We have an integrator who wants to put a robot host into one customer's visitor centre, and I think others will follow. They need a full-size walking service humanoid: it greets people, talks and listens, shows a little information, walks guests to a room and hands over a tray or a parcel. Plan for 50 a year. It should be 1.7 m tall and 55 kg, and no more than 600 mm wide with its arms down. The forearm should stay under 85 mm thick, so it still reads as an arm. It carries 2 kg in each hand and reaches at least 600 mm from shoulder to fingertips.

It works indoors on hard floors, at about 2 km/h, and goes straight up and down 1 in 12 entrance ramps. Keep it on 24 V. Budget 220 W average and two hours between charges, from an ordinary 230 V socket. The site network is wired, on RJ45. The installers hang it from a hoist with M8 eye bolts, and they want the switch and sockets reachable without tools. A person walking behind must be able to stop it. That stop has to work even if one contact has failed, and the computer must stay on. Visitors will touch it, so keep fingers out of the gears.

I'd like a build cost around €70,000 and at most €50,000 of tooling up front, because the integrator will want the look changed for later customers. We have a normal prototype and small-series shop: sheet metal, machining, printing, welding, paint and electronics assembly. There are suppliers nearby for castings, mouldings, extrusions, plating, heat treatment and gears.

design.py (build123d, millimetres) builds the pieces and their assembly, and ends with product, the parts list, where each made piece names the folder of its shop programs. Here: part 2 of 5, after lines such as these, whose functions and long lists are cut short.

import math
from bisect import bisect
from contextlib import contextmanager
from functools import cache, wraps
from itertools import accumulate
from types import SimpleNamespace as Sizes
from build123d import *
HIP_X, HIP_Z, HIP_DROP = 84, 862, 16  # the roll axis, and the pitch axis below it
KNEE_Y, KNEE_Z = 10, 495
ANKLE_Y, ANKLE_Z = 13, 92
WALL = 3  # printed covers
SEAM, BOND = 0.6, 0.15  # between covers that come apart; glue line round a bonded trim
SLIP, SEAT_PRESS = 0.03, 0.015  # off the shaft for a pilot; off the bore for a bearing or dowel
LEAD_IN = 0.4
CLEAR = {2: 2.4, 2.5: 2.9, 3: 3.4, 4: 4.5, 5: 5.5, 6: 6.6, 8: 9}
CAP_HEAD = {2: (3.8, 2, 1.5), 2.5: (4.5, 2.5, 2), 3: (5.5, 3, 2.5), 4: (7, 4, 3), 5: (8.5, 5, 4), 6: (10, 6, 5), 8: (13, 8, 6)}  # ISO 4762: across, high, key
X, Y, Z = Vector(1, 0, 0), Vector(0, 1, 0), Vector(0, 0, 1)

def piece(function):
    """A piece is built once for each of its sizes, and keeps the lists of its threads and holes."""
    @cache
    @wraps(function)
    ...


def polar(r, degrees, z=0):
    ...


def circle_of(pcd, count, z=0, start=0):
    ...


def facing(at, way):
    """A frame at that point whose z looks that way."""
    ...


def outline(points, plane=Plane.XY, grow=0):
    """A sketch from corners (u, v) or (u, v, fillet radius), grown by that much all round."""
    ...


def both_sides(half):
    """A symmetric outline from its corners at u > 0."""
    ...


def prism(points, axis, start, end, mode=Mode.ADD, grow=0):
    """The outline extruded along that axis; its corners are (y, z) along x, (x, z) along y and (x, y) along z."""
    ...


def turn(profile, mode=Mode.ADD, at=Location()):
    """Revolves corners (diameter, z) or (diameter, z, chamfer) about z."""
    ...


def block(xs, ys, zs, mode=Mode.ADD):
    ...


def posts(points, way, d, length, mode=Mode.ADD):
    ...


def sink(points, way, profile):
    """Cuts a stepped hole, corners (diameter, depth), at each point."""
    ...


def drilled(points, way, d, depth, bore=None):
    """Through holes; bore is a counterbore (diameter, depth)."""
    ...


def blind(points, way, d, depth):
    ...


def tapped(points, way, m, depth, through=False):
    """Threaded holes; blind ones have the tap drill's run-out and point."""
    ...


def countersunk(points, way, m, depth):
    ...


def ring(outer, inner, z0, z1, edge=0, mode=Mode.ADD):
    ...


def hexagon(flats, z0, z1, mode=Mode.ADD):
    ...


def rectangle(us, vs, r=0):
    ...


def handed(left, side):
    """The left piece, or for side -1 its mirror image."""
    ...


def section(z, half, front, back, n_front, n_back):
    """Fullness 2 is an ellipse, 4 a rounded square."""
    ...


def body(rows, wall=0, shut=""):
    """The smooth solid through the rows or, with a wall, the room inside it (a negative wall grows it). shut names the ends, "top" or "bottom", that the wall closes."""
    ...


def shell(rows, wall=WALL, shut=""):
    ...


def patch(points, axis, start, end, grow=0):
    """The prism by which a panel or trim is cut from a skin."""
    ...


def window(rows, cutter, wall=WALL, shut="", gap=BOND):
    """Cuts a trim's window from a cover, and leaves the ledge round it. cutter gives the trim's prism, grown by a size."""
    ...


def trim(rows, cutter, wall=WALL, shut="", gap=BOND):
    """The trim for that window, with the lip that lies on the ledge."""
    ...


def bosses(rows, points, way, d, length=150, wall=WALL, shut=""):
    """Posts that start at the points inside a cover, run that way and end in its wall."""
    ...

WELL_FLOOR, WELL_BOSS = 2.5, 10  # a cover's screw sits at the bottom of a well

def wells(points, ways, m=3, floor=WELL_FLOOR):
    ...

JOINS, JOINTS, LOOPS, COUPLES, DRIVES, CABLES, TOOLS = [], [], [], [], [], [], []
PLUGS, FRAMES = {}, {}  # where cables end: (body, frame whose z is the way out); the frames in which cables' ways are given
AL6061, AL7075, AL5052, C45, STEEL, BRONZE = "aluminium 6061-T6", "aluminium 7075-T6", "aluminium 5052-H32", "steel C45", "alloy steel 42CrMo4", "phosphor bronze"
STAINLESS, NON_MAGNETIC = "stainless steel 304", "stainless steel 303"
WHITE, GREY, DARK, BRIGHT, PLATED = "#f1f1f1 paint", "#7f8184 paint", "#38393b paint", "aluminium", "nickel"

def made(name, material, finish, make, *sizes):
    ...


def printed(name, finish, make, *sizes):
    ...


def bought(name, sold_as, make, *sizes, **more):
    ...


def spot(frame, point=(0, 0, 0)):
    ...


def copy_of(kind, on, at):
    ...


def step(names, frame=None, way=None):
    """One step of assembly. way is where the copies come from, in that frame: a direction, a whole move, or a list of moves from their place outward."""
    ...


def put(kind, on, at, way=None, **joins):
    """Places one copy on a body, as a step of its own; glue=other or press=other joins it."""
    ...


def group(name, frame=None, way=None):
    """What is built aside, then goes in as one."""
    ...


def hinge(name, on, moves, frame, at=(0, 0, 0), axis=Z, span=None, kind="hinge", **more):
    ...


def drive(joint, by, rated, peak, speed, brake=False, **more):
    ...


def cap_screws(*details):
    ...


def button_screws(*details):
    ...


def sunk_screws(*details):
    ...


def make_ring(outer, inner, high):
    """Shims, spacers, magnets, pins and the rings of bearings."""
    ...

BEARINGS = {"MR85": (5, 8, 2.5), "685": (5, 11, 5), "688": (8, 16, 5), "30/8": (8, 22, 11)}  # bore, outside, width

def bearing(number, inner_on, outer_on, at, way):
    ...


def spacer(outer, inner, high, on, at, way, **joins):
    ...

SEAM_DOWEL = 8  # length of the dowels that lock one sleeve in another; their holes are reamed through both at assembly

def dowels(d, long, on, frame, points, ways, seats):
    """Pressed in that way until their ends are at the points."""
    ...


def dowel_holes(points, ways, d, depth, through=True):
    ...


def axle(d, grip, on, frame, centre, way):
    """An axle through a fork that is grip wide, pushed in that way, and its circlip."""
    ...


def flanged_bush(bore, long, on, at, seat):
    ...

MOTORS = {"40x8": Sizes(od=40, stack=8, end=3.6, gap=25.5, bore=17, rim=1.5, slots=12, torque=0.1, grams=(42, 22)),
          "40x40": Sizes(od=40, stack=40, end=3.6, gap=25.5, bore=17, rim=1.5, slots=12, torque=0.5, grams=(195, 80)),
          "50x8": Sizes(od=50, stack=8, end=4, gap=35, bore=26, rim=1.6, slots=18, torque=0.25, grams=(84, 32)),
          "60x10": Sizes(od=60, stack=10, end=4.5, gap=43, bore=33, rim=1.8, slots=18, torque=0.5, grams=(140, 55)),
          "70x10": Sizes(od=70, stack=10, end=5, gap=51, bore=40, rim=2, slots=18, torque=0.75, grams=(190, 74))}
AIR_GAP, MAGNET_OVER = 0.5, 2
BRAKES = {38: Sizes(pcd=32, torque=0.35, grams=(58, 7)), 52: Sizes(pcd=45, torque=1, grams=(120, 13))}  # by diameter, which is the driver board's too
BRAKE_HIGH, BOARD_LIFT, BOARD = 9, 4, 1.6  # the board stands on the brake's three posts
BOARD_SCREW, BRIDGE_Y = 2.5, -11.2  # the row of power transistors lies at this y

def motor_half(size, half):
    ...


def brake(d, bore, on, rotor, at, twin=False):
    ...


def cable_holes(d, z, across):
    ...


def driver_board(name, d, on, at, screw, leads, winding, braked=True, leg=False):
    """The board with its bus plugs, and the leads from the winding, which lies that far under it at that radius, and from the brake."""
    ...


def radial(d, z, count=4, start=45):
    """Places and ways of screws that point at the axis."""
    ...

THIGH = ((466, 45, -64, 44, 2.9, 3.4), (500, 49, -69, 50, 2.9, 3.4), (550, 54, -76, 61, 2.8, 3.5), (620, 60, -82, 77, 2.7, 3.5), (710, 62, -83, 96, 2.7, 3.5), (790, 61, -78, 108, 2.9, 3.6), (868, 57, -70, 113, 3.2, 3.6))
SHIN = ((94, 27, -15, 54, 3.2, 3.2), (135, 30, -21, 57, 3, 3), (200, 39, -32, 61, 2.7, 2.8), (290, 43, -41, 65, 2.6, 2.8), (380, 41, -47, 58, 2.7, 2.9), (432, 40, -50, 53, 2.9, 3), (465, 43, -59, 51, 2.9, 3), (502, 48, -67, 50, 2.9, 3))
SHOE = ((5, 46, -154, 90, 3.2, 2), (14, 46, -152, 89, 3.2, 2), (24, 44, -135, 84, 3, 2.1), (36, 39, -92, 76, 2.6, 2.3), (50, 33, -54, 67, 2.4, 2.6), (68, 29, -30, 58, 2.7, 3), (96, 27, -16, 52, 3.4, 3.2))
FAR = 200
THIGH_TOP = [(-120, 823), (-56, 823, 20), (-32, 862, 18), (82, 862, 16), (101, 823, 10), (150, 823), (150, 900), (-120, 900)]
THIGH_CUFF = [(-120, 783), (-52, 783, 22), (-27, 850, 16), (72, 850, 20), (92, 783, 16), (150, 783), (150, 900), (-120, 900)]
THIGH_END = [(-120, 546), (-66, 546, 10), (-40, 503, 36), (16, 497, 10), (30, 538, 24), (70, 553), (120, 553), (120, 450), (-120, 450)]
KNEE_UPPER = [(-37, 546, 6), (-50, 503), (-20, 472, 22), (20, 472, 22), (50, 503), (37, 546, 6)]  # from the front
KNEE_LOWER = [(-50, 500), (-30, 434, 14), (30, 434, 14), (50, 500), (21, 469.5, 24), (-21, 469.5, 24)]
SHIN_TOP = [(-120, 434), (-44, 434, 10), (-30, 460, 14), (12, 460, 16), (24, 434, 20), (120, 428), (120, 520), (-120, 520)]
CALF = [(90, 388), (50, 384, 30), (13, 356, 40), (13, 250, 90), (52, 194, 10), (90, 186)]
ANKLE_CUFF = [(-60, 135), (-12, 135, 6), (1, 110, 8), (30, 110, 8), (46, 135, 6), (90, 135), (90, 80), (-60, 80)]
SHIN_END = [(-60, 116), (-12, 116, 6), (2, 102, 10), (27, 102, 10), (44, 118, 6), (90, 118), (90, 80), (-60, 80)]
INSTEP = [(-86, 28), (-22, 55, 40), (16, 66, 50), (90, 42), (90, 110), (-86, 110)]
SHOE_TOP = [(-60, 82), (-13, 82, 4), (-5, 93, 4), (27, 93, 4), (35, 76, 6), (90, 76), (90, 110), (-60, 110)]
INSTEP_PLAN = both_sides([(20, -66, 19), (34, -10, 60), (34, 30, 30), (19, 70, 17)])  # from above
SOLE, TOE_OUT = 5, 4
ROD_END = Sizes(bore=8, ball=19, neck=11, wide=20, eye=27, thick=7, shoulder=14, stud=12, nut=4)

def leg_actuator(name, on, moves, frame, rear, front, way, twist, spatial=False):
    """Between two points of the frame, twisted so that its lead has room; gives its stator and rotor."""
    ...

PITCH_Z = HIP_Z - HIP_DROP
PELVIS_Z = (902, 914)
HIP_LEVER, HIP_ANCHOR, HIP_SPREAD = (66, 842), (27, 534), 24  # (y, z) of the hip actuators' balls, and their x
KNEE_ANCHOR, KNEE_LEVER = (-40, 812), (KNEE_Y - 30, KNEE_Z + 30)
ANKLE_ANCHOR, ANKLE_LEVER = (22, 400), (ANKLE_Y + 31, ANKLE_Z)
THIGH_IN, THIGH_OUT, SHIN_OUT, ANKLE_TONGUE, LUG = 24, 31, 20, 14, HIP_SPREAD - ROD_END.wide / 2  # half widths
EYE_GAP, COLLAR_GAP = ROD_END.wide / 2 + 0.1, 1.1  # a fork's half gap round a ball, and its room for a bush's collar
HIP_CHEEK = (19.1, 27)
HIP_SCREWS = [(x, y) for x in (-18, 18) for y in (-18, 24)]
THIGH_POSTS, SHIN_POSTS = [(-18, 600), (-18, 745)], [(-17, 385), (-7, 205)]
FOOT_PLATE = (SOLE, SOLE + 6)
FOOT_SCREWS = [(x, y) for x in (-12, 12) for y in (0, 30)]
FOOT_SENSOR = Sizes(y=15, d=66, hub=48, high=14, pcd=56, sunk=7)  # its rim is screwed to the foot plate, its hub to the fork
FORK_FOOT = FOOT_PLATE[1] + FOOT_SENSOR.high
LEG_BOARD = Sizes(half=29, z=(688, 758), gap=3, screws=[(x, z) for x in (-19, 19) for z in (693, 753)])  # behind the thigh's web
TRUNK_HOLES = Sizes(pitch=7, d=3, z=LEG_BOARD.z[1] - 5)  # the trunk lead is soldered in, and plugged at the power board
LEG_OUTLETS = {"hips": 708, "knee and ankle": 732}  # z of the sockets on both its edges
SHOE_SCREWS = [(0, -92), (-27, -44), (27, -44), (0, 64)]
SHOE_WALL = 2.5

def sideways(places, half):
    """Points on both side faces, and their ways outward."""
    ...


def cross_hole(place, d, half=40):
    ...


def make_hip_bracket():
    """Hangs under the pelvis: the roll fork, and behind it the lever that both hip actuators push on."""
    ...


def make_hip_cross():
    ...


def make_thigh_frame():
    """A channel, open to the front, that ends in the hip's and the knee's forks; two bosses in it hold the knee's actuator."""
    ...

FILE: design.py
@piece
def make_leg_board():
    """Drawn flat, with the thigh's z as its y."""
    b = LEG_BOARD
    with BuildPart() as board:
        prism(rectangle((-b.half, b.half), b.z, 3), "z", 0, BOARD)
        drilled([(u, v, 0) for u, v in b.screws], Z, 3.2, 3)
        posts([(s * TRUNK_HOLES.pitch / 2, TRUNK_HOLES.z, 0) for s in (1, -1)], Z, TRUNK_HOLES.d, BOARD, Mode.SUBTRACT)
    return board.part


@piece
def make_shin_frame():
    """A ribbed beam with the knee's lever, the ankle actuator's lug and the bushes of both hinges."""
    (ky, kz), (ay, az) = KNEE_LEVER, ANKLE_ANCHOR
    with BuildPart() as frame:
        prism([(ky - 14, kz + 1, 9), (ky, kz + 14, 9), (KNEE_Y - 15, KNEE_Z + 17, 7), (KNEE_Y + 17, KNEE_Z + 17, 16), (KNEE_Y + 17, KNEE_Z - 14, 14), (4, 448, 20), (4, 428, 10), (ay + 10, az + 10, 8), (ay + 10, az - 9, 8),
               (-2, az - 14, 7), (-2, 290, 60), (8, 200, 60), (20, 135, 30), (ANKLE_Y + 15.5, ANKLE_Z + 6, 14), (ANKLE_Y + 15.5, ANKLE_Z - 15.5, 15), (ANKLE_Y - 15.5, ANKLE_Z - 15.5, 15), (-8, 135, 60), (-20, 200, 200),
               (-31, 290, 200), (-31, 430, 60), (-16, 485, 30)], "x", -SHIN_OUT, SHIN_OUT)
        prism(rectangle((-EYE_GAP, EYE_GAP), (KNEE_Z + 15.5, 560), 4.2), "y", -50, 40, Mode.SUBTRACT)
        block((-EYE_GAP, EYE_GAP), (4, 40), (az - 25, az + 38), Mode.SUBTRACT)
        for s in (1, -1):
            prism([(s * ANKLE_TONGUE, 60), (s * ANKLE_TONGUE, 128), (s * 30, 128), (s * 30, 60)], "y", -40, 40, Mode.SUBTRACT)
            for pocket in ([(-26, 400, 5), (-3, 400, 5), (-1, 445, 5), (8, 472, 5), (-13, 472, 5), (-26, 430, 5)], [(-26, 298, 5), (-7, 298, 5), (-7, 374, 5), (-26, 374, 5)],
                           [(-17, 216, 5), (1, 216, 5), (-7, 290, 5), (-26, 290, 5)], [(-4, 140, 5), (14, 140, 5), (4, 194, 5), (-14, 194, 5)]):
                prism(pocket, "x", *sorted((s * 4, s * 25)), Mode.SUBTRACT)
        for place, d in (((KNEE_Y, KNEE_Z), 14), ((ANKLE_Y, ANKLE_Z), 14), (KNEE_LEVER, 8), (ANKLE_ANCHOR, 8)):
            cross_hole(place, d)
        for p, w in zip(*sideways(SHIN_POSTS, SHIN_OUT)):
            tapped([p], -w, 3, 7)
    return frame.part


@piece
def make_ankle_fork():
    y, z = ANKLE_LEVER
    with BuildPart() as fork:
        prism([(-8, FORK_FOOT), (38, FORK_FOOT), (33, 68, 14), (y + 9, z - 4, 8), (y + 7, z + 9, 7), (ANKLE_Y - 12, z + 13, 11), (-3, 60, 60)], "x", -SHIN_OUT, SHIN_OUT)
        prism(rectangle((-ANKLE_TONGUE - COLLAR_GAP, ANKLE_TONGUE + COLLAR_GAP), (-20, y - 10), 3.2), "z", z - 20, 120, Mode.SUBTRACT)
        block((-EYE_GAP, EYE_GAP), (0, 70), (z - 20, 120), Mode.SUBTRACT)
        prism(rectangle((5, 26), (43, 63), 8), "x", -30, 30, Mode.SUBTRACT)
        cross_hole((ANKLE_Y, ANKLE_Z), 12)
        cross_hole(ANKLE_LEVER, 8)
        tapped([(u, v, FORK_FOOT) for u, v in FOOT_SCREWS], Z, 5, 11.5)
    return fork.part


def sensor_screws(z):
    return [p + Y * FOOT_SENSOR.y for p in circle_of(FOOT_SENSOR.pcd, 4, z)]


@piece
def make_foot_sensor():
    s, low = FOOT_SENSOR, FOOT_PLATE[1]
    with BuildPart() as sensor:
        turn([(0, low + 1), (s.hub + 1, low + 1), (s.hub + 1, low), (s.d, low, 0.5), (s.d, FORK_FOOT - 1, 0.5), (s.hub, FORK_FOOT - 1), (s.hub, FORK_FOOT), (0, FORK_FOOT)], at=Pos(0, s.y))
        tapped(sensor_screws(low), Z, 5, 8)
        drilled([(u, v, low) for u, v in FOOT_SCREWS], Z, CLEAR[5], s.high + 1, (9, s.sunk))
    return sensor.part


def toe_out(side):
    return Pos(0, ANKLE_Y) * Rot(0, 0, side * TOE_OUT) * Pos(0, -ANKLE_Y)


def under_fork(points):
    """Places on the fork, as the left shoe sees them."""
    return [spot(toe_out(-1), p) for p in points]


def instep_cutter(grow=0):
    return patch(INSTEP, "x", -80, 80, grow) & patch(INSTEP_PLAN, "z", 0, FAR, grow)


@piece
def make_foot_plate(side):
    with BuildPart() as plate:
        prism(both_sides([(20, -140, 16), (37, -95, 60), (37, 15, 60), (28, 45, 60), (11, 76, 9)]), "z", *FOOT_PLATE)
        countersunk(under_fork(sensor_screws(SOLE)), Z, 5, 7)
        drilled(under_fork([(u, v, SOLE) for u, v in FOOT_SCREWS]), Z, 10, 7)
        countersunk([(u, v, SOLE) for u, v in SHOE_SCREWS], Z, 3, 7)
    return handed(plate.part, side)


@piece
def make_sole():
    """The left one; turned over, it is the right one."""
    with BuildPart() as sole:
        extrude(Face(section(0, *SHOE[0][1:])), SOLE, dir=Z)
        drilled(under_fork([(u, v, 0) for u, v in FOOT_SCREWS]), Z, 12, SOLE + 1)  # passes the screws that hold the shoe
    return sole.part


def insert_holes(points, way):
    for p, w in zip(points, way if isinstance(way, list) else [way] * len(points)):
        sink([p], w, [(4, -0.2), (4, 4), (3.4, 4), (3.4, 7.5)])


def inserts(on, frame, points, way, cover):
    kind = bought("Insert M3", "INSERT M3x4", make_insert)
    for p, w in zip(points, way if isinstance(way, list) else [way] * len(points)):
        put(kind, on, frame * facing(p, -w), Z, press=cover)


@piece
def make_insert():
    with BuildPart() as insert:
        ring(4, 3, -4, 0)
    return insert.part


@piece
def make_shoe():
    feet = [(u, v, FOOT_PLATE[1]) for u, v in SHOE_SCREWS]
    with BuildPart() as shoe:
        add(shell(SHOE, SHOE_WALL))
        add(bosses(SHOE, feet, Z, 9, wall=SHOE_WALL))
        window(SHOE, instep_cutter, SHOE_WALL)
        insert_holes(feet, Z)
    return shoe.part


@piece
def make_instep():
    with BuildPart() as instep:
        trim(SHOE, instep_cutter, SHOE_WALL)
        add(patch(SHOE_TOP, "x", -80, 80), mode=Mode.SUBTRACT)
    return instep.part


KNEE_BACK = -40  # the upper guard reaches back to this y, the lower one 8 mm further


def from_side(points):
    return lambda grow: patch(points, "x", -80, 80, grow)


def knee_tongue(rows, edge, way):
    """Reaches from a cover's edge that way, behind its knee guard, and bears it."""
    with BuildPart() as tongue:
        add(shell(rows, WALL + 2.5))
        prism(rectangle((-24, 24), sorted((edge - way * 8, edge + way * 22)), 6), "y", -FAR, KNEE_BACK + 8, Mode.INTERSECT)
        add(patch(rectangle((-30, 30), sorted((edge - way * BOND, edge + way * 30))), "y", -FAR, 0) - body(rows, WALL + BOND), mode=Mode.SUBTRACT)
        add(body(rows, WALL / 2), mode=Mode.INTERSECT)
    return tongue.part


@piece
def make_thigh_cover():
    points, ways = sideways(THIGH_POSTS, THIGH_OUT)
    with BuildPart() as cover:
        add(shell(THIGH))
        add(bosses(THIGH, points, ways, WELL_BOSS))
        window(THIGH, from_side(THIGH_CUFF))
        add(patch(THIGH_END, "x", -80, 80), mode=Mode.SUBTRACT)
        add(patch(KNEE_UPPER, "y", -FAR, KNEE_BACK + BOND, BOND), mode=Mode.SUBTRACT)
        add(knee_tongue(THIGH, KNEE_UPPER[0][1], -1))
        wells(points, ways)
    return cover.part


@piece
def make_thigh_cuff():
    with BuildPart() as cuff:
        trim(THIGH, from_side(THIGH_CUFF))
        add(patch(THIGH_TOP, "x", -80, 80), mode=Mode.SUBTRACT)
    return cuff.part


@piece
def make_upper_knee_guard():
    with BuildPart() as guard:
        add(shell(THIGH))
        add(patch(KNEE_UPPER, "y", -FAR, KNEE_BACK), mode=Mode.INTERSECT)
    return guard.part


@piece
def make_lower_knee_guard():
    with BuildPart() as guard:
        add(shell(SHIN))
        add(patch(KNEE_LOWER, "y", -FAR, KNEE_BACK + 8), mode=Mode.INTERSECT)
    return guard.part


@piece
def make_shin_cover():
    points, ways = sideways(SHIN_POSTS, SHIN_OUT)
    with BuildPart() as cover:
        add(shell(SHIN))
        add(bosses(SHIN, points, ways, WELL_BOSS))
        window(SHIN, from_side(CALF))
        window(SHIN, from_side(ANKLE_CUFF))
        add(patch(SHIN_TOP, "x", -80, 80), mode=Mode.SUBTRACT)
        add(patch(KNEE_LOWER, "y", -FAR, KNEE_BACK + 8 + BOND, BOND), mode=Mode.SUBTRACT)
        add(knee_tongue(SHIN, KNEE_LOWER[1][1], 1))
        wells(points, ways)
    return cover.part


@piece
def make_calf_panel():
    with BuildPart() as panel:
        trim(SHIN, from_side(CALF))
    return panel.part


@piece
def make_ankle_cuff(side):
    """Its front half (-1) or its rear half (1)."""
    with BuildPart() as cuff:
        trim(SHIN, from_side(ANKLE_CUFF))
        block((-80, 80), (ANKLE_Y + side * BOND, side * FAR), (0, FAR), Mode.INTERSECT)
        add(patch(SHIN_END, "x", -80, 80), mode=Mode.SUBTRACT)
    return cuff.part


def well_screws(on, frame, points, ways, length=8, out=0, aside=None):
    """Where the body faces a well, its screw is brought from aside to that far out."""
    for p, w in zip(points, ways):
        button_screws(3, length, on, frame, [Vector(p) + w * WELL_FLOOR], -w, aside and [w * out, aside])


def leg_outlet(side, which):
    return facing((side * LEG_BOARD.half, LEG_BOARD.gap + BOARD + 3, LEG_OUTLETS[which]), X * side)


def leg(name, side):
    at, out = Pos(side * HIP_X, 0, 0), X * side
    hip, thigh, shin, foot = (f"{name} {part}" for part in ("hip cross", "thigh", "shin", "foot"))
    knee_at, ankle_at = Vector(0, KNEE_Y, KNEE_Z), Vector(0, ANKLE_Y, ANKLE_Z)
    hinge(f"{name} hip roll", "pelvis", hip, at, (0, 0, HIP_Z), -Y * side, (-10, 30))
    hinge(f"{name} hip pitch", hip, thigh, at, (0, 0, PITCH_Z), -X, (-15, 60))
    hinge(f"{name} knee", thigh, shin, at, knee_at, X, (0, 90))
    hinge(f"{name} ankle", shin, foot, at, ankle_at, X, (-25, 25))
    with group(f"{name} leg", at, -Z):
        put(made("Thigh frame", AL7075, BRIGHT, make_thigh_frame), thigh, at)
        with group(f"{name} hip", at, Z):
            with group(f"{name} hip cross"):
                cross = put(made("Hip cross", C45, PLATED, make_hip_cross), hip, at)
                for s in (1, -1):
                    flanged_bush(12, 12, hip, at * facing((s * (THIGH_IN - 1.1), 0, PITCH_Z), -X * s), cross)
                    flanged_bush(12, 12, hip, at * facing((0, s * (HIP_CHEEK[0] - 1.1), HIP_Z), -Y * s), cross)
            put(made("Hip bracket", AL7075, BRIGHT, make_hip_bracket), "pelvis", at, Z)
            axle(12, 2 * HIP_CHEEK[1], "pelvis", at, (0, 0, HIP_Z), Y)
        axle(12, 2 * THIGH_OUT, thigh, at, (0, 0, PITCH_Z), -out)
        board_at = at * Plane((0, LEG_BOARD.gap, 0), x_dir=-X, z_dir=Y).location
        for u, v in LEG_BOARD.screws:
            spacer(6, 3.1, LEG_BOARD.gap, thigh, board_at * Pos(u, v, -LEG_BOARD.gap), Z)
        put(made("Leg board", "FR4", "green", make_leg_board), thigh, board_at, Z)
        cap_screws(3, 10, thigh, board_at, [(u, v, BOARD) for u, v in LEG_BOARD.screws], -Z)
        motors = []
        for which, s in (("outer", side), ("inner", -side)):
            PLUGS[f"{name} leg board {which} hip"] = (thigh, at * leg_outlet(s, "hips"))
            motors.append(leg_actuator(f"{name} {which} hip actuator", thigh, "pelvis", at, (s * HIP_SPREAD, *HIP_ANCHOR), (s * HIP_SPREAD, *HIP_LEVER), Y, 30 * s - 60, True))
            for on, place in ((thigh, HIP_ANCHOR), ("pelvis", HIP_LEVER)):
                cap_screws(8, 30, on, at, [(s * (LUG + ROD_END.wide), *place)], -X * s)
        with group(f"{name} shin", at, -Z):
            frame = put(made("Shin frame", AL7075, BRIGHT, make_shin_frame), shin, at)
            for s in (1, -1):
                for place, half in ((knee_at, SHIN_OUT), (ankle_at, ANKLE_TONGUE)):
                    flanged_bush(12, 12, shin, at * facing(place + X * s * half, -X * s), frame)
            ankle = leg_actuator(f"{name} ankle actuator", shin, foot, at, (0, *ANKLE_ANCHOR), (0, *ANKLE_LEVER), Y, 180)
            axle(8, 2 * SHIN_OUT, shin, at, (0, *ANKLE_ANCHOR), -out)
        axle(12, 2 * THIGH_OUT, thigh, at, knee_at, -out)
        knee = leg_actuator(f"{name} knee actuator", thigh, shin, at, (0, *KNEE_ANCHOR), (0, *KNEE_LEVER), -Y, 0)
        axle(8, 2 * THIGH_OUT, thigh, at, (0, *KNEE_ANCHOR), -out)
        axle(8, 2 * SHIN_OUT, shin, at, (0, *KNEE_LEVER), -out)
        with group(f"{name} thigh cover", at, [Vector(0, 0, -260), Vector(0, 10, -600)]):
            cover = put(printed("Thigh cover", WHITE, make_thigh_cover), thigh, at)
            put(printed("Thigh cuff", GREY, make_thigh_cuff), thigh, at, (0, 0.09, 1), glue=cover)
            put(printed("Upper knee guard", GREY, make_upper_knee_guard), thigh, at, -Y, glue=cover)
        well_screws(thigh, at, *sideways(THIGH_POSTS, THIGH_OUT))
        with group(f"{name} shin cover", at, [Vector(0, 4, -33), Vector(0, 6, -420)]):
            cover = put(printed("Shin cover", WHITE, make_shin_cover), shin, at)
            put(printed("Calf panel", GREY, make_calf_panel), shin, at, Y, glue=cover)
            put(printed("Lower knee guard", GREY, make_lower_knee_guard), shin, at, -Y, glue=cover)
        well_screws(shin, at, *sideways(SHIN_POSTS, SHIN_OUT))
        for half, s in (("front", -1), ("rear", 1)):
            put(printed(f"Ankle cuff {half}", GREY, make_ankle_cuff, s), shin, at, (0, s, -0.4), glue=cover)
        put(made("Ankle fork", AL7075, BRIGHT, make_ankle_fork), foot, at, -Z * 40)
        axle(12, 2 * SHIN_OUT, foot, at, ankle_at, -out)
        axle(8, 2 * SHIN_OUT, foot, at, (0, *ANKLE_LEVER), -out)
        turned = at * toe_out(side)
        with group(f"{name} shoe", at, -Z):
            shoe = put(printed("Shoe", WHITE, make_shoe), foot, turned)
            inserts(foot, turned, [(u, v, FOOT_PLATE[1]) for u, v in SHOE_SCREWS], Z, shoe)
            put(printed("Instep", GREY, make_instep), foot, turned, Z, glue=shoe)
            with group(f"{name} foot plate", at, -Z * 40):
                plate = put(made(f"Foot plate {name}", C45, PLATED, make_foot_plate, side), foot, turned)
                put(bought("Foot sensor", "six-axis force and moment sensor 66 x 14, 2 kN, 150 N m, 24 V, CAN FD", make_foot_sensor, material="stainless steel", finish="bright steel", grams=240), foot, at, Z)
                sunk_screws(5, 12, foot, at, sensor_screws(SOLE + 0.05), Z)
            sunk_screws(3, 10, foot, turned, [(u, v, SOLE + 0.05) for u, v in SHOE_SCREWS], Z)
        cap_screws(5, 16, foot, at, [(u, v, FOOT_PLATE[1] + FOOT_SENSOR.sunk) for u, v in FOOT_SCREWS], Z * 35)
        put(made("Sole", "rubber", "dark grey rubber", make_sole), foot, turned * (Location() if side > 0 else Pos(0, 0, SOLE) * Rot(0, 180, 0)), -Z * side, glue=plate)
    cap_screws(5, 20, "pelvis", at, [(u, v, PELVIS_Z[1]) for u, v in HIP_SCREWS], -Z)
    FRAMES.update({thigh: at, shin: at, foot: at})
    PLUGS.update({f"{name} leg board {which}": (thigh, at * leg_outlet(s, "knee and ankle")) for which, s in (("ankle", 1), ("knee", -1))})
    PLUGS.update({f"{name} leg board {which}": (thigh, at * facing((0, LEG_BOARD.gap + BOARD + lift, z), Z * way)) for which, z, lift, way in (("in", LEG_BOARD.z[1] - 4, 4.5, 1), ("foot", LEG_BOARD.z[0], 2, -1))})
    PLUGS[f"{name} foot sensor"] = (foot, at * facing((0, FOOT_SENSOR.y - FOOT_SENSOR.d / 2 + 3, FORK_FOOT - 1), Z))
    # The actuators' forces (at the hips 2400 N at peak) times the levers at their longest: 66 and 24 mm from both hip actuators, 42 at the knee, 31 at the ankle.
    # At the ends of a range the levers are up to 47 % shorter
    drive(f"{name} hip pitch", motors[0], 175, 310, 145, True, **{"with": f"{name} hip roll"})
    drive(f"{name} hip roll", motors[1], 64, 115, 240, True, **{"with": f"{name} hip pitch"})
    drive(f"{name} knee", knee, 56, 118, 225, True)
    drive(f"{name} ankle", ankle, 41, 87, 300, True)


# ================================================================ ROTARY MODULE: along z from the output face
def module_sizes(motor, board, pilot, ratio=100, **gear):
    """Stacks output bearing, strain wave gear, motor, rear wall, brake and driver board."""
    g, m = Sizes(motor=motor, board=board, pilot=pilot, ratio=ratio, **gear), MOTORS[motor]
    g.seat = OUT_BOSS + g.cup
    g.stack = g.seat + g.w + 2.5 + m.end
    g.wall = g.stack + m.stack + m.end + 1
    g.rear = g.wall + BEARINGS["688"][2]
    g.magnets = g.rear + BRAKE_HIGH * g.brake
    g.long = round(g.magnets + BOARD_LIFT + BOARD + 4.9 + SOCKET_FLOOR, 1)  # with its socket
    g.case, g.out, g.sleeve, g.leads = g.od + 5, g.pcd - 9, g.wall - 3, min(g.od / 2 - 4.5, board / 2 - 1)
    return g


OUT_RING, OUT_BOSS, FLEX_BOSS, SOCKET_FLOOR = 9, 10, 3, 4
REAR_SEAT = BEARINGS["688"][1] - SEAT_PRESS
PILOT = (10, 1.5)  # on all that bolts to an output
CASE_STEP, CASE_SCREWS, MOUNT_FLANGE = 17, 22.5, (7, 13)
DOWELLED, CASE_DOWEL, FORK_DOWEL = 14, 3, (20, 6)  # the size that is held by its rear and carries an arm through its case; the dowels in its seams; length and seat of those for a fork
MODULES = {  # torque: lasting and peak, of the gear or of the motor through it at 70 %, whichever is less
    11: module_sizes("40x8", 38, "MR85", od=40, w=5, pcd=35, n=6, m=2.5, cup=17.2, pd=27.94, boss=17.5, bpcd=12.5, bn=6, bm=3, hub=(12.5, 3.6), shaft=6, opcd=19.5, om=3, brake=False, flange=False, torque=(5, 11), grams=(30, 7, 14, 62, 30)),
    14: module_sizes("50x8", 38, "685", od=50, w=6, pcd=44, n=6, m=3, cup=18.5, pd=35.56, boss=23, bpcd=17, bn=6, bm=4, hub=(14.6, 4), shaft=6, opcd=27, om=3, brake=True, flange=False, torque=(14, 36), grams=(45, 13, 27, 70, 60)),
    17: module_sizes("60x10", 52, "685", od=60, w=6.5, pcd=54, n=12, m=3, cup=21.4, pd=43.18, boss=27.2, bpcd=19, bn=6, bm=5, hub=(18.8, 4.6), shaft=8, opcd=35, om=4, brake=True, flange=True, torque=(35, 70), grams=(75, 20, 45, 90, 105)),
    20: module_sizes("70x10", 52, "688", 160, od=70, w=7.5, pcd=62, n=12, m=3, cup=21.3, pd=50.8, boss=32, bpcd=24, bn=8, bm=5, hub=(20.9, 4.7), shaft=9, opcd=42, om=4, brake=True, flange=True, torque=(64, 120), grams=(140, 28, 84, 120, 145))}


def mount_circle(size, z):
    return circle_of(MODULES[size].od + 18, 6, z)


def fork_dowels(z):
    return circle_of(MODULES[DOWELLED].pcd, 2, z, 90)


def mount_bore(size):
    return MODULES[size].od + 10


@piece
def make_output_outer_ring(size):
    g = MODULES[size]
    with BuildPart() as outer:
        turn([(g.out + 0.2, 0.5), (g.od + 2 - SLIP, 0.5, 0.3), (g.od + 2 - SLIP, OUT_RING, 0.3), (g.out + 0.2, OUT_RING)])
        drilled(circle_of(g.pcd, 6, 0.5), Z, CLEAR[g.m], 10, (CAP_HEAD[g.m][0] + 0.4, 3.2))
        if size == DOWELLED:
            tapped([p for p in circle_of(g.pcd, 6, 0.5, 30) if abs(p.X) > 1], Z, 3, OUT_RING - 0.5, through=True)
            drilled(fork_dowels(0.5), Z, CASE_DOWEL + 0.1, 10)
    return outer.part


@piece
def make_output_inner_ring(size):
    g = MODULES[size]
    _, seat, width = BEARINGS[g.pilot]
    with BuildPart() as inner:
        turn([(2, 2), (PILOT[0], 2), (PILOT[0], 0), (g.out, 0, 0.3), (g.out, OUT_RING), (g.boss, OUT_RING), (g.boss, OUT_BOSS), (seat, OUT_BOSS), (seat, OUT_BOSS - width / 2),
              (seat - 1.5, OUT_BOSS - width / 2), (seat - 1.5, 7), (2, 7)])
        tapped(circle_of(g.opcd, 6), Z, g.om, OUT_RING, through=True)
        tapped(circle_of(g.bpcd, g.bn, OUT_BOSS, 30), -Z, g.bm, 6)
    return inner.part


@piece
def make_flexspline(size):
    g = MODULES[size]
    d, low, top = 0.993 * g.pd, OUT_BOSS, g.seat + g.w
    with BuildPart() as cup:
        turn([(BEARINGS[g.pilot][1], low), (g.boss, low), (g.boss, low + 0.3), (d - 0.5, low + 0.3, 1.5), (d - 0.5, g.seat - 0.5), (d, g.seat), (d, top), (d - 1.5, top), (d - 1.5, low + 0.8, 1.3),
              (g.boss, low + 0.8), (g.boss, low + FLEX_BOSS), (BEARINGS[g.pilot][1], low + FLEX_BOSS)])
        drilled(circle_of(g.bpcd, g.bn, low, 30), Z, CLEAR[g.bm], 4)
    return cup.part


@piece
def make_circular_spline(size):
    g = MODULES[size]
    with BuildPart() as spline:
        ring(g.od - 0.02, 1.002 * g.pd, g.seat, g.seat + g.w, 0.3)
        drilled(circle_of(g.pcd, g.n, g.seat), Z, CLEAR[g.m], 9)
    return spline.part


@piece
def make_wave_generator(size):
    g = MODULES[size]
    top, race = g.seat + g.w, 0.993 * g.pd - 1.6
    with BuildPart() as plug:
        turn([(g.shaft, g.seat), (race, g.seat), (race, top - 0.3), (race - 2, top - 0.3), (race - 2, top - 2), (race - 7, top - 2), (race - 7, top - 0.3), (g.hub[0], top - 0.3), (g.hub[0], top + g.hub[1]), (g.shaft, top + g.hub[1])])
        block((g.shaft / 2 - 0.5, g.shaft / 2 + 0.2), (-3, 3), (top, top + g.hub[1]))  # a flat in the bore takes the torque
    return plug.part


@piece
def make_gear_housing(size):
    g = MODULES[size]
    low, high = MOUNT_FLANGE
    outside = [(g.od + 26, low, LEAD_IN), (g.od + 26, high, LEAD_IN), (mount_bore(size) - SLIP, high), (mount_bore(size) - SLIP, CASE_STEP, LEAD_IN)] if g.flange else [(g.case, low, LEAD_IN), (g.case, CASE_STEP)]
    bore = math.ceil(g.pd + 1.4)
    with BuildPart() as housing:
        turn([(bore, OUT_RING), (g.od + 2, OUT_RING), (g.od + 2, low, 0.3), *outside, (g.od, CASE_STEP), (g.od, g.seat, 0.3), (bore, g.seat)])
        tapped(circle_of(g.pcd, 6, OUT_RING), Z, g.m, 6)
        tapped(circle_of(g.pcd, g.n, g.seat), -Z, g.m, 6)
        for p, w in zip(*radial(g.od, CASE_SCREWS, 3, 180 / g.n)):
            tapped([p], w, 3, (g.od - bore) / 2 + 0.1, through=True)
        if size == DOWELLED:
            dowel_holes(*radial(g.od, CASE_SCREWS, 3, 90), CASE_DOWEL, (g.od - bore) / 2 + 0.5)
            dowel_holes(fork_dowels(OUT_RING), [Z, Z], CASE_DOWEL, FORK_DOWEL[1] + 1, False)
        if g.flange:
            drilled(mount_circle(size, low), Z, CLEAR[4], high - low + 0.5)
    return housing.part


@piece
def make_motor_housing(size):
    g = MODULES[size]
    m = MOTORS[g.motor]
    shoulder, free = g.stack + m.stack, g.od - 2 * m.rim + 0.8
    rear = [(g.case, g.rear, 1)] if g.flange else [(g.case, g.sleeve), (g.od - SLIP, g.sleeve), (g.od - SLIP, g.rear, LEAD_IN)]
    with BuildPart() as housing:
        turn([(g.od + 0.05, CASE_STEP, LEAD_IN), (g.case, CASE_STEP, LEAD_IN), *rear, (REAR_SEAT, g.rear, 0.3), (REAR_SEAT, g.wall), (free, g.wall), (free, shoulder), (g.od + 0.05, shoulder)])
        for p, w in zip(*radial(g.case, CASE_SCREWS, 3, 180 / g.n)):
            drilled([p], w, CLEAR[3], 4)
        tapped(circle_of(BRAKES[g.board].pcd, 3, g.rear, 90), -Z, BOARD_SCREW, g.rear - g.wall, through=True)
        drilled([polar(g.leads, 270, g.rear)], -Z, 4, 5.5)  # motor leads
        if not g.flange:
            for p, w in zip(*radial(g.od, g.wall + 2.5)):
                tapped([p], w, 3, 4.5)
        if size == DOWELLED:
            dowel_holes(*radial(g.case, CASE_SCREWS, 3, 90), CASE_DOWEL, 4)
            dowel_holes(*radial(g.od, g.wall + 2.5, 3, 0), CASE_DOWEL, SEAM_DOWEL - 1.5, False)
    return housing.part


@piece
def make_rotor_shaft(size):
    g = MODULES[size]
    m, (journal, _, width) = MOTORS[g.motor], BEARINGS[g.pilot]
    top, end = g.seat + g.w, g.stack + m.stack + MAGNET_OVER
    shoulder = OUT_BOSS + width / 2
    with BuildPart() as shaft:
        turn([(3.2, OUT_BOSS - width / 2), (journal - 0.01, OUT_BOSS - width / 2, 0.3), (journal - 0.01, shoulder), (g.shaft - 0.01, shoulder), (g.shaft - 0.01, top + g.hub[1]), (m.bore - SLIP, top + g.hub[1], 0.3), (m.bore - SLIP, end), (m.bore + 2, end), (m.bore + 2, end + 1.2),
              (10.5, end + 1.2), (10.5, g.wall), (7.99, g.wall), (7.99, g.magnets + 2, 0.3), (5, g.magnets + 2), (5, g.magnets - 0.5), (3.2, g.magnets - 0.5)])
        block((g.shaft / 2 - 0.52, 8), (-5, 5), (shoulder, top + g.hub[1]), Mode.SUBTRACT)
        if g.brake:
            block((3.48, 8), (-5, 5), (g.rear + 0.1, g.magnets + 3), Mode.SUBTRACT)
    return shaft.part

def module(size, name, on, moves, at, turned, way):
    """A module whose output is the body moves, turned by that angle. Gives stator and rotor, and what geared needs to couple the rotor to a joint."""
    g, rotor, out = MODULES[size], name + " rotor", at * Rot(0, 0, turned)
    m, width = MOTORS[g.motor], BEARINGS[g.pilot][2]
    gear = f"strain wave reducer, {'high-torque ' * (size > 11)}cup set size {size}, {g.ratio} to 1, peak {g.torque[1]} N m"
    roller = f"sealed bolted crossed roller bearing for reducer size {size}, {g.od + 2} x {OUT_BOSS}, static {round(size * size / 30, 1)} kN"
    steel = lambda k, material="bearing steel": dict(material=material, finish="bright steel", grams=g.grams[k])
    with group(name + " module", at, way):
        front = put(made(f"Gear housing {size}", AL6061, BRIGHT, make_gear_housing, size), on, at)
        step([copy_of(bought(f"Output bearing {size} outer ring", roller, make_output_outer_ring, size, **steel(3)), on, at),
              hub := copy_of(bought(f"Output bearing {size} inner ring", roller, make_output_inner_ring, size, **steel(4)), moves, out)], at, -Z)
        cap_screws(g.m, 10, on, at, circle_of(g.pcd, 6, 3.7), Z)
        bearing(g.pilot, rotor, moves, at * Pos(0, 0, OUT_BOSS - width / 2), Z * 30)
        flexspline = put(bought(f"Flexspline {size}", gear, make_flexspline, size, **steel(1, "alloy steel")), moves, out, Z)
        cap_screws(g.bm, 8, moves, out, circle_of(g.bpcd, g.bn, OUT_BOSS + FLEX_BOSS, 30), -Z)
        put(bought(f"Circular spline {size}", gear, make_circular_spline, size, **steel(0, "cast iron")), on, at, Z)
        button_screws(g.m, 10 if g.w < 6.2 else 12, on, at, circle_of(g.pcd, g.n, g.seat + g.w), -Z)
        with group(name + " rotor", at, Z):
            shaft = put(made(f"Rotor shaft {size}", NON_MAGNETIC, "bright steel", make_rotor_shaft, size), rotor, at)  # the output's magnet lies in its end
            magnets = put(motor_half(g.motor, "rotor"), rotor, at * Pos(0, 0, g.stack - MAGNET_OVER), -Z * 50, glue=shaft)
            wave = put(bought(f"Wave generator {size}", gear, make_wave_generator, size, **steel(2)), rotor, at, -Z * 40, glue=shaft)
        with group(name + " stator", at, Z):
            housing = put(made(f"Motor housing {size}", AL6061, BRIGHT, make_motor_housing, size), on, at)
            stator = put(motor_half(g.motor, "stator"), on, at * Pos(0, 0, g.stack), -Z * 50, glue=housing)
        button_screws(3, 6 if size == 11 else 8, on, at, *radial(g.case, CASE_SCREWS, 3, 180 / g.n))
        if size == DOWELLED:
            dowels(CASE_DOWEL, SEAM_DOWEL, on, at, *radial(g.case, CASE_SCREWS, 3, 90), [housing, front])
        _, outer = bearing("688", rotor, on, at * Pos(0, 0, g.wall), Z * 25)
        JOINS.append([outer, housing, "press"])
        if g.brake:
            brake(g.board, 8, on, rotor, at * Pos(0, 0, g.rear))
        else:
            for p in circle_of(BRAKES[g.board].pcd, 3, g.rear, 90):
                spacer(4.6, 2.6, BOARD_LIFT, on, at * Pos(p), Z)
        # The ring's many poles cancel on the axis, where the output's magnet is read.
        put(bought("Motor encoder ring", "multipole encoder ring magnet 12 x 8 x 1.8, as many poles as the rotor", make_ring, 12, 8.02, 1.8, material="neodymium", finish="nickel"), rotor, at * Pos(0, 0, g.magnets + 0.2), Z, glue=shaft)
        long = round(g.magnets - 2, 1)
        rod = put(bought(f"Encoder rod {size}", f"ground stainless rod 2 x {long}", make_ring, 2, 0, long, material=STAINLESS, finish="bright steel"), moves, at * Pos(0, 0, 2), Z, press=hub)
        put(bought("Output encoder magnet", "MAGNET 4x2", make_ring, 4, 0, 2), moves, at * Pos(0, 0, g.magnets), Z, glue=rod)
        driver_board(name, g.board, on, at * Pos(0, 0, g.magnets + BOARD_LIFT), 18 if g.brake else 10, g.leads, g.magnets + BOARD_LIFT - g.wall + 1, g.brake)
    hinge(name + " motor", on, rotor, at, (0, 0, g.wall))
    return [stator, magnets], Sizes(between=[wave, flexspline], ratio=g.ratio, front=front, rear=housing)


def geared(name, pair, joint=None, sense=1):
    COUPLES.append({"follows": name + " motor", "drive": joint or name, "ratio": -pair.ratio * sense, "between": pair.between, "unit": True})


PLUG_HOLE = {11: 12, 14: 16}  # the bus plugs are mated through these


@piece
def make_socket(size, long, on):
    """Holds a module by its rear and covers its board, in the module's own frame; the floor bolts on an output of that size, or on a knuckle (0)."""
    g, seat = MODULES[size], MODULES[on or 14]
    floor = long - SOCKET_FLOOR
    with BuildPart() as socket:
        turn([(g.od, g.sleeve, LEAD_IN), (g.case, g.sleeve, LEAD_IN), (g.case, floor + 1), (max(seat.out, g.case - 8), long), (PILOT[0] - SLIP, long), (PILOT[0] - SLIP, long + PILOT[1], 0.3), (0, long + PILOT[1]), (0, floor), (g.od, floor)])
        countersunk(socket_screws(on, floor), Z, seat.om, 5)
        for p, w in zip(*radial(g.case, g.wall + 2.5)):
            drilled([p], w, CLEAR[3], 4)
        if size == DOWELLED:
            dowel_holes(*radial(g.case, g.wall + 2.5, 3, 0), CASE_DOWEL, 4)
        cable_holes(g.case, g.long - SOCKET_FLOOR - PLUG_HOLE[size] / 2 - 0.2, PLUG_HOLE[size])
        if on != 17:
            for p, w in zip(*cover_taps(size, long, on)):
                tapped([p], w, 3, 2.6, through=True)
    return socket.part


def socket_screws(on, z):
    return [p for k, p in enumerate(circle_of(MODULES[on or 14].opcd, 6, z)) if on or k % 3]


def cover_taps(size, long, on, turned=0):
    return radial(MODULES[size].case, long - (20 if on else 8.5), 2, turned)


def socket(name, size, long, on, body, at, way):
    """Bolts the socket on; gives the job of fixing a module in it."""
    g = MODULES[size]
    cup = put(made(name, AL6061, BRIGHT, make_socket, size, long, on), body, at, way)
    sunk_screws(MODULES[on or 14].om, 10, body, at, socket_screws(on, long - SOCKET_FLOOR + 0.05), Z * (long - g.sleeve + 10))

    def hold(module):
        button_screws(3, 6, body, at, *radial(g.case, g.wall + 2.5))
        if size == DOWELLED:
            dowels(CASE_DOWEL, SEAM_DOWEL, body, at, *radial(g.case, g.wall + 2.5, 3, 0), [cup, module.rear])

    return hold


# ================================================================ BEVEL JOINT of shoulder roll and elbow: hinge along x, module above
# At 26 N m the teeth carry 1210 N: 220 MPa at the root and 1190 on the flank; the driver holds the peak to 50 N m. Each gear has half the backlash.
BEVEL = Sizes(module=2, teeth=(13, 26), shift=0.3, face=10, backlash=0.05, seat=9.5, back=17.5, pcd=19, dowel=(3, 10), hexagon=10, torque=(26, 50))
FORK_IN, FORK_OUT, FORK_HALF, FORK_BASE, KNUCKLE_SIDE = 19, 25, 13, 5, -14.9
FORK_ROOT = (16, 29.5)  # long ears are this far from the axis above this height
SHOULDER_FORK, ELBOW_FORK = 30.5, 48  # from the hinge to the module
SHOULDER_KNUCKLE, ELBOW_KNUCKLE, KNUCKLE_BASE = 47, 38, 6.5  # from the hinge to the socket
PINION_TOE, PINION_BACK, PINION_FLANGE = 17.8, 27.3, 3
PINION_SHIM, WHEEL_SHIM = 0.2, 0.5  # behind each gear, chosen to set the mesh; a like one takes up the knuckle's end play
GUARD = Sizes(drum=(27.3, 28.5), face=(6.3, 7.3), tube=(15.9, 17), screw=(0, 22))  # round the elbow's mesh: radii, and x of the drum's face
HOOD_SCREW = (7, 15.5)


def bevel_teeth(teeth, mate, start, shift):
    """Involute teeth on a cone whose apex is the origin and whose axis is z; gives the root's (diameter, z) at toe and heel."""
    m, cone, angle = BEVEL.module, math.atan2(teeth, mate), math.radians(20)
    r, far = m * teeth / 2, m * mate / 2
    virtual, toe = r / math.cos(cone), 1 - BEVEL.face / math.hypot(r, far)
    involute = lambda radius: math.tan(a := math.acos(min(virtual * math.cos(angle) / radius, 1))) - a
    flank = []
    for radius in (virtual + m * (h + shift) for h in (-1.5, -0.9, -0.6, -0.3, 0, 0.3, 0.6, 0.95)):
        half = (math.pi * m / 2 + 2 * shift * m * math.tan(angle) - BEVEL.backlash) / 2 / virtual + involute(virtual) - involute(radius)
        flank.append((radius * math.cos(half) - virtual, radius * math.sin(half)))
    heel = [Vector(r + h * math.cos(cone), s, far - h * math.sin(cone)) for h, s in [*flank, *((h, -s) for h, s in flank[::-1])]]
    tooth = Solid.make_loft([Wire.make_polygon([p * k for p in heel]) for k in (toe + 0.004, 0.996)], ruled=True)
    with PolarLocations(0, teeth, start):
        add(tooth)
    root = (2 * (r - (1.25 - shift) * m * math.cos(cone)), far + (1.25 - shift) * m * math.sin(cone))
    return (root[0] * toe, root[1] * toe), root


@piece
def make_bevel_pinion():
    with BuildPart() as pinion:
        toe, heel = bevel_teeth(*BEVEL.teeth, 0, BEVEL.shift)
        turn([(0, toe[1]), toe, heel, (heel[0] - 3, PINION_BACK), (0, PINION_BACK)])
        hexagon(BEVEL.hexagon + 0.04, 0, PINION_BACK, Mode.SUBTRACT)
    return pinion.part


@piece
def make_bevel_gear():
    with BuildPart() as gear:
        toe, heel = bevel_teeth(*BEVEL.teeth[::-1], 180 / BEVEL.teeth[1], -BEVEL.shift)
        turn([(10, BEVEL.seat), (toe[0] - 1, BEVEL.seat), toe, heel, (heel[0] - 1, BEVEL.back - 0.7), (26, BEVEL.back - 0.7), (26, BEVEL.back), (10, BEVEL.back)])
        drilled(circle_of(BEVEL.pcd, 4, BEVEL.back, 45), -Z, CLEAR[3], 9, (5.9, 3.2))
        with BuildSketch(Plane.XY.offset(BEVEL.back)) as slots, PolarLocations(BEVEL.pcd / 2, 2, 90):
            SlotCenterToCenter(0.6, BEVEL.dowel[0] + 0.04)  # the dowels take the torque, and the bore centres the gear
        extrude(slots.sketch, -9, mode=Mode.SUBTRACT)
    return gear.part


@piece
def make_pinion_shaft(reach):
    g, low, seat = MODULES[14], reach - PINION_FLANGE, PINION_BACK + PINION_SHIM
    with BuildPart() as shaft:
        turn([(0, PINION_TOE), (11.7, PINION_TOE), (11.7, seat), *[(18, seat), (18, low)] * (low > seat + 0.1), (g.out, low, LEAD_IN), (g.out, reach, LEAD_IN), (PILOT[0] - SLIP, reach), (PILOT[0] - SLIP, reach + PILOT[1], 0.3), (0, reach + PILOT[1])])
        with BuildSketch(Plane.XY.offset(seat)):
            Circle(7)
            RegularPolygon(BEVEL.hexagon / 2, 6, major_radius=False, mode=Mode.SUBTRACT)
        extrude(amount=-12, mode=Mode.SUBTRACT)
        countersunk(circle_of(g.opcd, 6, low), Z, 3, 5)
    return shaft.part


def fork_screws(z):
    return [p for p in circle_of(MODULES[14].pcd, 6, z, 0) if abs(p.Y) > 1]


@piece
def make_fork(reach):
    g, face = MODULES[14], reach + 0.5
    with BuildPart() as fork:
        ring(g.case, g.out + 1, face - FORK_BASE, face)
        for s in (1, -1):
            prism([(FORK_HALF, face - 1), (-FORK_HALF, face - 1), (-FORK_HALF, -FORK_HALF, 12.9), (FORK_HALF, -FORK_HALF, 12.9)], "x", *sorted((s * FORK_IN, s * FORK_OUT)))
            prism(rectangle((s * FORK_IN, s * FORK_OUT), (-FORK_HALF, FORK_HALF)), "z", face - FORK_BASE, face)
            if reach == ELBOW_FORK:
                block((s * FORK_ROOT[0], s * FORK_OUT), (-FORK_HALF, FORK_HALF), (FORK_ROOT[1], face))
        posts([(0, 0, face - 4)], Z, g.out + 1, 5, Mode.SUBTRACT)
        posts([(0, 0, -20)], Z, g.case, 90, Mode.INTERSECT)
        cross_hole((0, 0), 12)
        drilled(fork_screws(face), -Z, CLEAR[3], FORK_BASE + 0.5)
        blind(circle_of(g.pcd, 2, face), -Z, CASE_DOWEL + 0.02, FORK_DOWEL[0] - FORK_DOWEL[1] - OUT_RING + 1.5)
        if reach == ELBOW_FORK:
            tapped([(*GUARD.screw, face)], -Z, 3, FORK_BASE, through=True)
        else:
            for p, w in zip(*sideways([(s * HOOD_SCREW[0], HOOD_SCREW[1]) for s in (1, -1)], FORK_OUT)):
                tapped([p], -w, 2.5, FORK_OUT - FORK_IN, through=True)
    return fork.part


@piece
def make_knuckle(reach):
    top = KNUCKLE_BASE - reach
    with BuildPart() as knuckle:
        turn([(PILOT[0], -reach), (MODULES[14].out, -reach), (MODULES[14].out, top), (0, top), (0, 2 - reach), (PILOT[0], 2 - reach)])
        with BuildSketch(Plane.YZ.offset(KNUCKLE_SIDE)) as neck:
            Circle(12.5)
            add(outline(both_sides([(10.3, top - 1), (10.3, top), (7, top, 3.2), (7, 0)])))
            fillet(neck.vertices().filter_by(lambda v: abs(abs(v.X) - 7) < 0.01 and -12 < v.Y < -9), 3.2)
        extrude(amount=6 - KNUCKLE_SIDE)
        posts([(0, 0, 0)], X, 25, BEVEL.seat)
        posts([(KNUCKLE_SIDE, 0, 0)], -X, 18, BEVEL.back - 0.1 + KNUCKLE_SIDE)
        ring(60, MODULES[14].out, top - 2, top + 0.5, mode=Mode.SUBTRACT)
        cross_hole((0, 0), 10)
        tapped([(BEVEL.seat, p.X, p.Y) for p in circle_of(BEVEL.pcd, 4, 0, 45)], -X, 3, 7)
        blind([(BEVEL.seat, p.X, p.Y) for p in circle_of(BEVEL.pcd, 2)], -X, BEVEL.dowel[0] - SEAT_PRESS, BEVEL.dowel[1] / 2 + 2)
        tapped(socket_screws(0, -reach), Z, 3, KNUCKLE_BASE, through=True)
    return knuckle.part


@piece
def make_elbow_guard():
    """A drum round the wheel and a cup round the pinion: they keep fingers out and grease in."""
    g, top, along_x = GUARD, ELBOW_FORK + 0.5 - FORK_BASE, Rot(0, 90, 0)
    with BuildPart() as guard:
        turn([(26.4, g.face[0]), (2 * g.drum[1], g.face[0]), (2 * g.drum[1], FORK_IN - 1.2), (26.4, FORK_IN - 1.2)], at=along_x)
        turn([(0, 14.9), (21.6, 14.9), (2 * g.tube[1], 24.2), (2 * g.tube[1], top), (0, top)])
        prism(rectangle((-5, 5), (0, g.screw[1] + 4.5), 3), "z", top - 2, top)
        posts([(g.face[1], 0, 0)], X, 2 * g.drum[0], 30, Mode.SUBTRACT)
        turn([(0, 15.9), (20.6, 15.9), (2 * g.tube[0], 24.4), (2 * g.tube[0], top + 1), (0, top + 1)], Mode.SUBTRACT)
        for s in (1, -1):
            block((s * 10, s * 30), (-6.5, 6.5), (FORK_ROOT[1] - 0.3, top + 1), Mode.SUBTRACT)  # here the fork's ears close it
        drilled([(*g.screw, top)], -Z, CLEAR[3], 3)
    return guard.part


def bevel_joint(name, on, moves, at, turned, reach, drop, sense):
    """Module, fork and pinion; gives the job of hanging the knuckle in. turned is about the frame's x, and sense says how the joint counts it."""
    pinion_body, spun, bent = name + " pinion", at * Rot(0, 0, -2 * turned), at * Rot(turned, 0, 0)
    which = "Shoulder" if reach == SHOULDER_FORK else "Elbow"
    sold = f"hardened straight bevel gear pair, module {BEVEL.module}, {BEVEL.teeth[0]} and {BEVEL.teeth[1]} teeth"
    seat = at * Pos(0, 0, reach) * Rot(0, 0, 90)
    with group(name + " drive", at, -Z * 60):
        motor, pair = module(14, name, on, pinion_body, seat, -2 * turned - 90, None)
        dowels(CASE_DOWEL, FORK_DOWEL[0], on, seat, fork_dowels(OUT_RING + FORK_DOWEL[1] - FORK_DOWEL[0]), [Z, Z], pair.front)
        shaft = put(made(which + " pinion shaft", STEEL, "blackened steel", make_pinion_shaft, reach), pinion_body, spun, -Z)
        sunk_screws(3, 10, pinion_body, spun, circle_of(MODULES[14].opcd, 6, reach - PINION_FLANGE + 0.05), Z)
        spacer(18, 12, PINION_SHIM, pinion_body, spun * Pos(0, 0, PINION_BACK), -Z * 14)
        pinion = put(bought("Bevel pinion", sold + ", pinion", make_bevel_pinion, material="alloy steel", finish="bright steel"), pinion_body, spun, -Z, glue=shaft)
        with group(name + " fork", at, -Z):
            fork = put(made(which + " fork", AL7075, BRIGHT, make_fork, reach), on, at)
            for s in (1, -1):
                flanged_bush(10, 7, on, at * facing((s * FORK_IN, 0, 0), X * s), fork)
        cap_screws(3, 12, on, at, fork_screws(reach + 0.5 - FORK_BASE), Z)
    hinge(pinion_body, on, pinion_body, at, (0, 0, reach + 4))
    geared(name, pair, pinion_body)

    def hang_knuckle():
        with group(name + " knuckle", at, -Z * 50):
            knuckle = put(made(which + " knuckle", AL7075, BRIGHT, make_knuckle, drop), moves, bent)
            d, long = BEVEL.dowel
            dowels(d, long, moves, bent, [(BEVEL.seat + long / 2, p.X, p.Y) for p in circle_of(BEVEL.pcd, 2)], [-X, -X], knuckle)
            if reach == ELBOW_FORK:
                put(printed("Elbow guard", GREY, make_elbow_guard), on, at, X * 40)
            gear = put(bought("Bevel gear", sold + ", wheel", make_bevel_gear, material="alloy steel", finish="bright steel"), moves, bent * Rot(0, 90, 0), Z)
            cap_screws(3, 10, moves, bent, [(BEVEL.back - 3.2, p.X, p.Y) for p in circle_of(BEVEL.pcd, 4, 0, 45)], -X)
            for x, way, face in ((BEVEL.back, X, gear), (0.1 - BEVEL.back, -X, knuckle)):
                spacer(16, 10, WHEEL_SHIM, moves, bent * facing((x, 0, 0), way), Z, glue=face)
        axle(10, 2 * FORK_OUT, moves, bent, (0, 0, 0), -X)
        if reach == ELBOW_FORK:
            button_screws(3, 6, on, at, [(*GUARD.screw, reach + 0.5 - FORK_BASE - 2)], Z)
        COUPLES.append({"follows": pinion_body, "drive": name, "ratio": -2 * sense, "between": [pinion, gear]})

    return motor, pair, hang_knuckle


# ================================================================ FINGER: origin on the knuckle, pointing down, bending toward -x about y
PHALANX = (45, 28, 24)
FINGER_R, FINGER_HALF, LAP = 7, 6.5, 0.1
LEVER, ACTUATOR_EYE, EYE_HALF = (-5.7, -5.7), (-6.5, 58), 1.3  # (x, z)
CRANK, SMALL_CRANK = 3.6, 2.7  # link pins, along and across from their joint
LINK_THICK, LINK_Y = 1.2, FINGER_HALF + 0.05
PIVOT, SPINE, HEAD_X, METACARPAL_HALF = 68, (5.7, 9.5), (5, 13), 5.5  # where the metacarpal hangs, its plate's y, its head's x and half width
THUMB_TIP, TIP_CAP, TENON = 36, 14, (6, 7, 8)
PIN_PRESS = 0.02
SERVO_SHAFT, SHAFT_FLAT = 6, 0.5
PIN_HEADS = {3: (4.6, 0.9, 12), 2: (3.4, 0.7, 6)}  # across, high, length under the head


def lap(points, y0, y1):
    prism(points, "y", y0, y1)


def pin_holes(places, d, head_side=0):
    """Along y; a head sinks into the face on that side."""
    for x, z in places:
        way = -head_side or 1
        drilled([(x, -way * FINGER_HALF, z)], Y * way, d, 17, (PIN_HEADS[3][0] + 0.2, 1) if head_side else None)


def rounded_bar(z0, z1):
    return rectangle((-FINGER_R, FINGER_R), (z0 - FINGER_R, z1 + FINGER_R), FINGER_R - 0.05)


def phalanx_body(z0, z1, y0, y1):
    block((-FINGER_R, FINGER_R), (y0, y1), (z0, z1))


@piece
def make_metacarpal():
    with BuildPart() as bone:
        lap([(-10, 8, 2), (10, 8, 2), (10, PIVOT - 12), (13, PIVOT - 12), (13, PIVOT - 8.5), (-1, PIVOT - 8.5), (-3, PIVOT - 7), (-10, PIVOT - 7, 2)], *SPINE)
        lap(rectangle((-10, 10), (8, 13), 2), 2.4, SPINE[0])
        lap([(-FINGER_R, 9), (-FINGER_R, -FINGER_R, 6.9), (FINGER_R, -FINGER_R, 6.9), (FINGER_R, 9)], 2.4, FINGER_HALF)
        posts([(0, -EYE_HALF - LAP, 0)], Y, 6.6, 4)
        posts([(ACTUATOR_EYE[0], EYE_HALF + 0.05, ACTUATOR_EYE[1])], Y, 5.6, 5)
        block(HEAD_X, (-METACARPAL_HALF, SPINE[1]), (PIVOT - 12, PIVOT - 5))
        block(HEAD_X, (-METACARPAL_HALF, METACARPAL_HALF), (PIVOT - 5, PIVOT + 5.5))
        pin_holes([(0, 0)], 3)
        pin_holes([(CRANK, -CRANK), ACTUATOR_EYE], 2)
        drilled([(HEAD_X[1], 0, PIVOT)], -X, SERVO_SHAFT, 9)
        tapped([(sum(HEAD_X) / 2, -METACARPAL_HALF, PIVOT)], Y, 3, 2 * METACARPAL_HALF, through=True)  # for a set screw, from either side
        tapped([(4, SPINE[1], 35)], -Y, 2.5, SPINE[1] - SPINE[0], through=True)
    return bone.part


@piece
def make_proximal_phalanx():
    long = PHALANX[0]
    with BuildPart() as bone:
        lap(rounded_bar(-long, 0), -FINGER_HALF, -EYE_HALF - 2 * LAP)
        posts([(LEVER[0], -FINGER_HALF, LEVER[1])], Y, 6, FINGER_HALF - EYE_HALF - 2 * LAP)
        lap([(-FINGER_R, -10.5), (-FINGER_R, -long - FINGER_R, 6.95), (FINGER_R, -long - FINGER_R, 6.95), (FINGER_R, -10.5)], -2, -LAP / 2)
        phalanx_body(-long + 7.5, -10.5, -2, FINGER_HALF)
        pin_holes([(0, 0)], 3.1, -1)
        pin_holes([(0, -long)], 3)
        pin_holes([LEVER, (SMALL_CRANK, -long - SMALL_CRANK)], 2)
    return bone.part


@piece
def make_middle_phalanx():
    long = PHALANX[1]
    with BuildPart() as bone:
        lap(rounded_bar(-long, 0), LAP / 2, FINGER_HALF)
        phalanx_body(-long + 7.5, -7.5, -FINGER_HALF, 1)
        pin_holes([(0, 0), (0, -long)], 3.1, 1)
        pin_holes([(-CRANK, -CRANK)], 2)
    return bone.part


@piece
def make_last_phalanx(long, side):
    """It laps on that side, and carries the tip on a tenon."""
    end = TIP_CAP - long
    with BuildPart() as bone:
        lap([(-FINGER_R, FINGER_R, 6.95), (-FINGER_R, end), (FINGER_R, end), (FINGER_R, FINGER_R, 6.95)], *sorted((side * LAP / 2, side * FINGER_HALF)))
        phalanx_body(end, -7.5, -FINGER_HALF, FINGER_HALF)
        block((-TENON[0] / 2, TENON[0] / 2), (-TENON[1] / 2, TENON[1] / 2), (end - TENON[2], end))
        pin_holes([(0, 0)], 3.1 if side > 0 else 3, max(side, 0))
        pin_holes([(-CRANK, -CRANK)], 2)
    return bone.part


@piece
def make_fingertip():
    with BuildPart() as tip:
        prism([(-FINGER_R, 0), (-6, -TIP_CAP, 5.5), (5, -TIP_CAP, 4), (FINGER_R, 0)], "y", -FINGER_HALF, FINGER_HALF)
        prism(both_sides([(5.5, -TIP_CAP - 0.2, 5), (FINGER_HALF + 0.2, 1)]), "x", -10, 10, Mode.INTERSECT)
        block((-TENON[0] / 2 - 0.1, TENON[0] / 2 + 0.1), (-TENON[1] / 2 - 0.1, TENON[1] / 2 + 0.1), (-TENON[2] - 0.3, 0), Mode.SUBTRACT)
        sink([(0, 0, 0)], -Z, [(11, 0), (9, 1.6)])  # clears the cutter's corner at the tenon's root
    return tip.part


@piece
def make_finger_link(long):
    with BuildPart() as link:
        with BuildSketch():
            with Locations((long / 2, 0)):
                SlotCenterToCenter(long, 5)
            with Locations((0, 0), (long, 0)):
                Circle(1.05, mode=Mode.SUBTRACT)
        extrude(amount=LINK_THICK)
    return link.part


@piece
def make_finger_pin(d):
    across, high, long = PIN_HEADS[d]
    with BuildPart() as pin:
        turn([(0, -long), (d + PIN_PRESS, -long, 0.2), (d + PIN_PRESS, 0), (across, 0), (across, high, 0.2), (0, high)])
    return pin.part


@piece
def make_finger_drive_case():
    with BuildPart() as case:
        turn([(0, 4), (11, 4, 0.5), (11, 44, 0.5), (4.1, 44), (4.1, 24), (0, 24)])
        prism([(-2.5, 5), (-2.5, -2.5, 2.4), (2.5, -2.5, 2.4), (2.5, 5)], "y", -EYE_HALF, EYE_HALF)
        pin_holes([(0, 0)], 2.1)
    return case.part


@piece
def make_finger_drive_rod():
    with BuildPart() as rod:
        turn([(0, -26), (4, -26), (4, -2), (0, -2)])
        posts([(0, -EYE_HALF, 0)], Y, 5, 2 * EYE_HALF)
        for s in (1, -1):
            block((-3, 3), (s * EYE_HALF, s * 3), (-14, 0), Mode.SUBTRACT)
        pin_holes([(0, 0)], 2.1)
    return rod.part
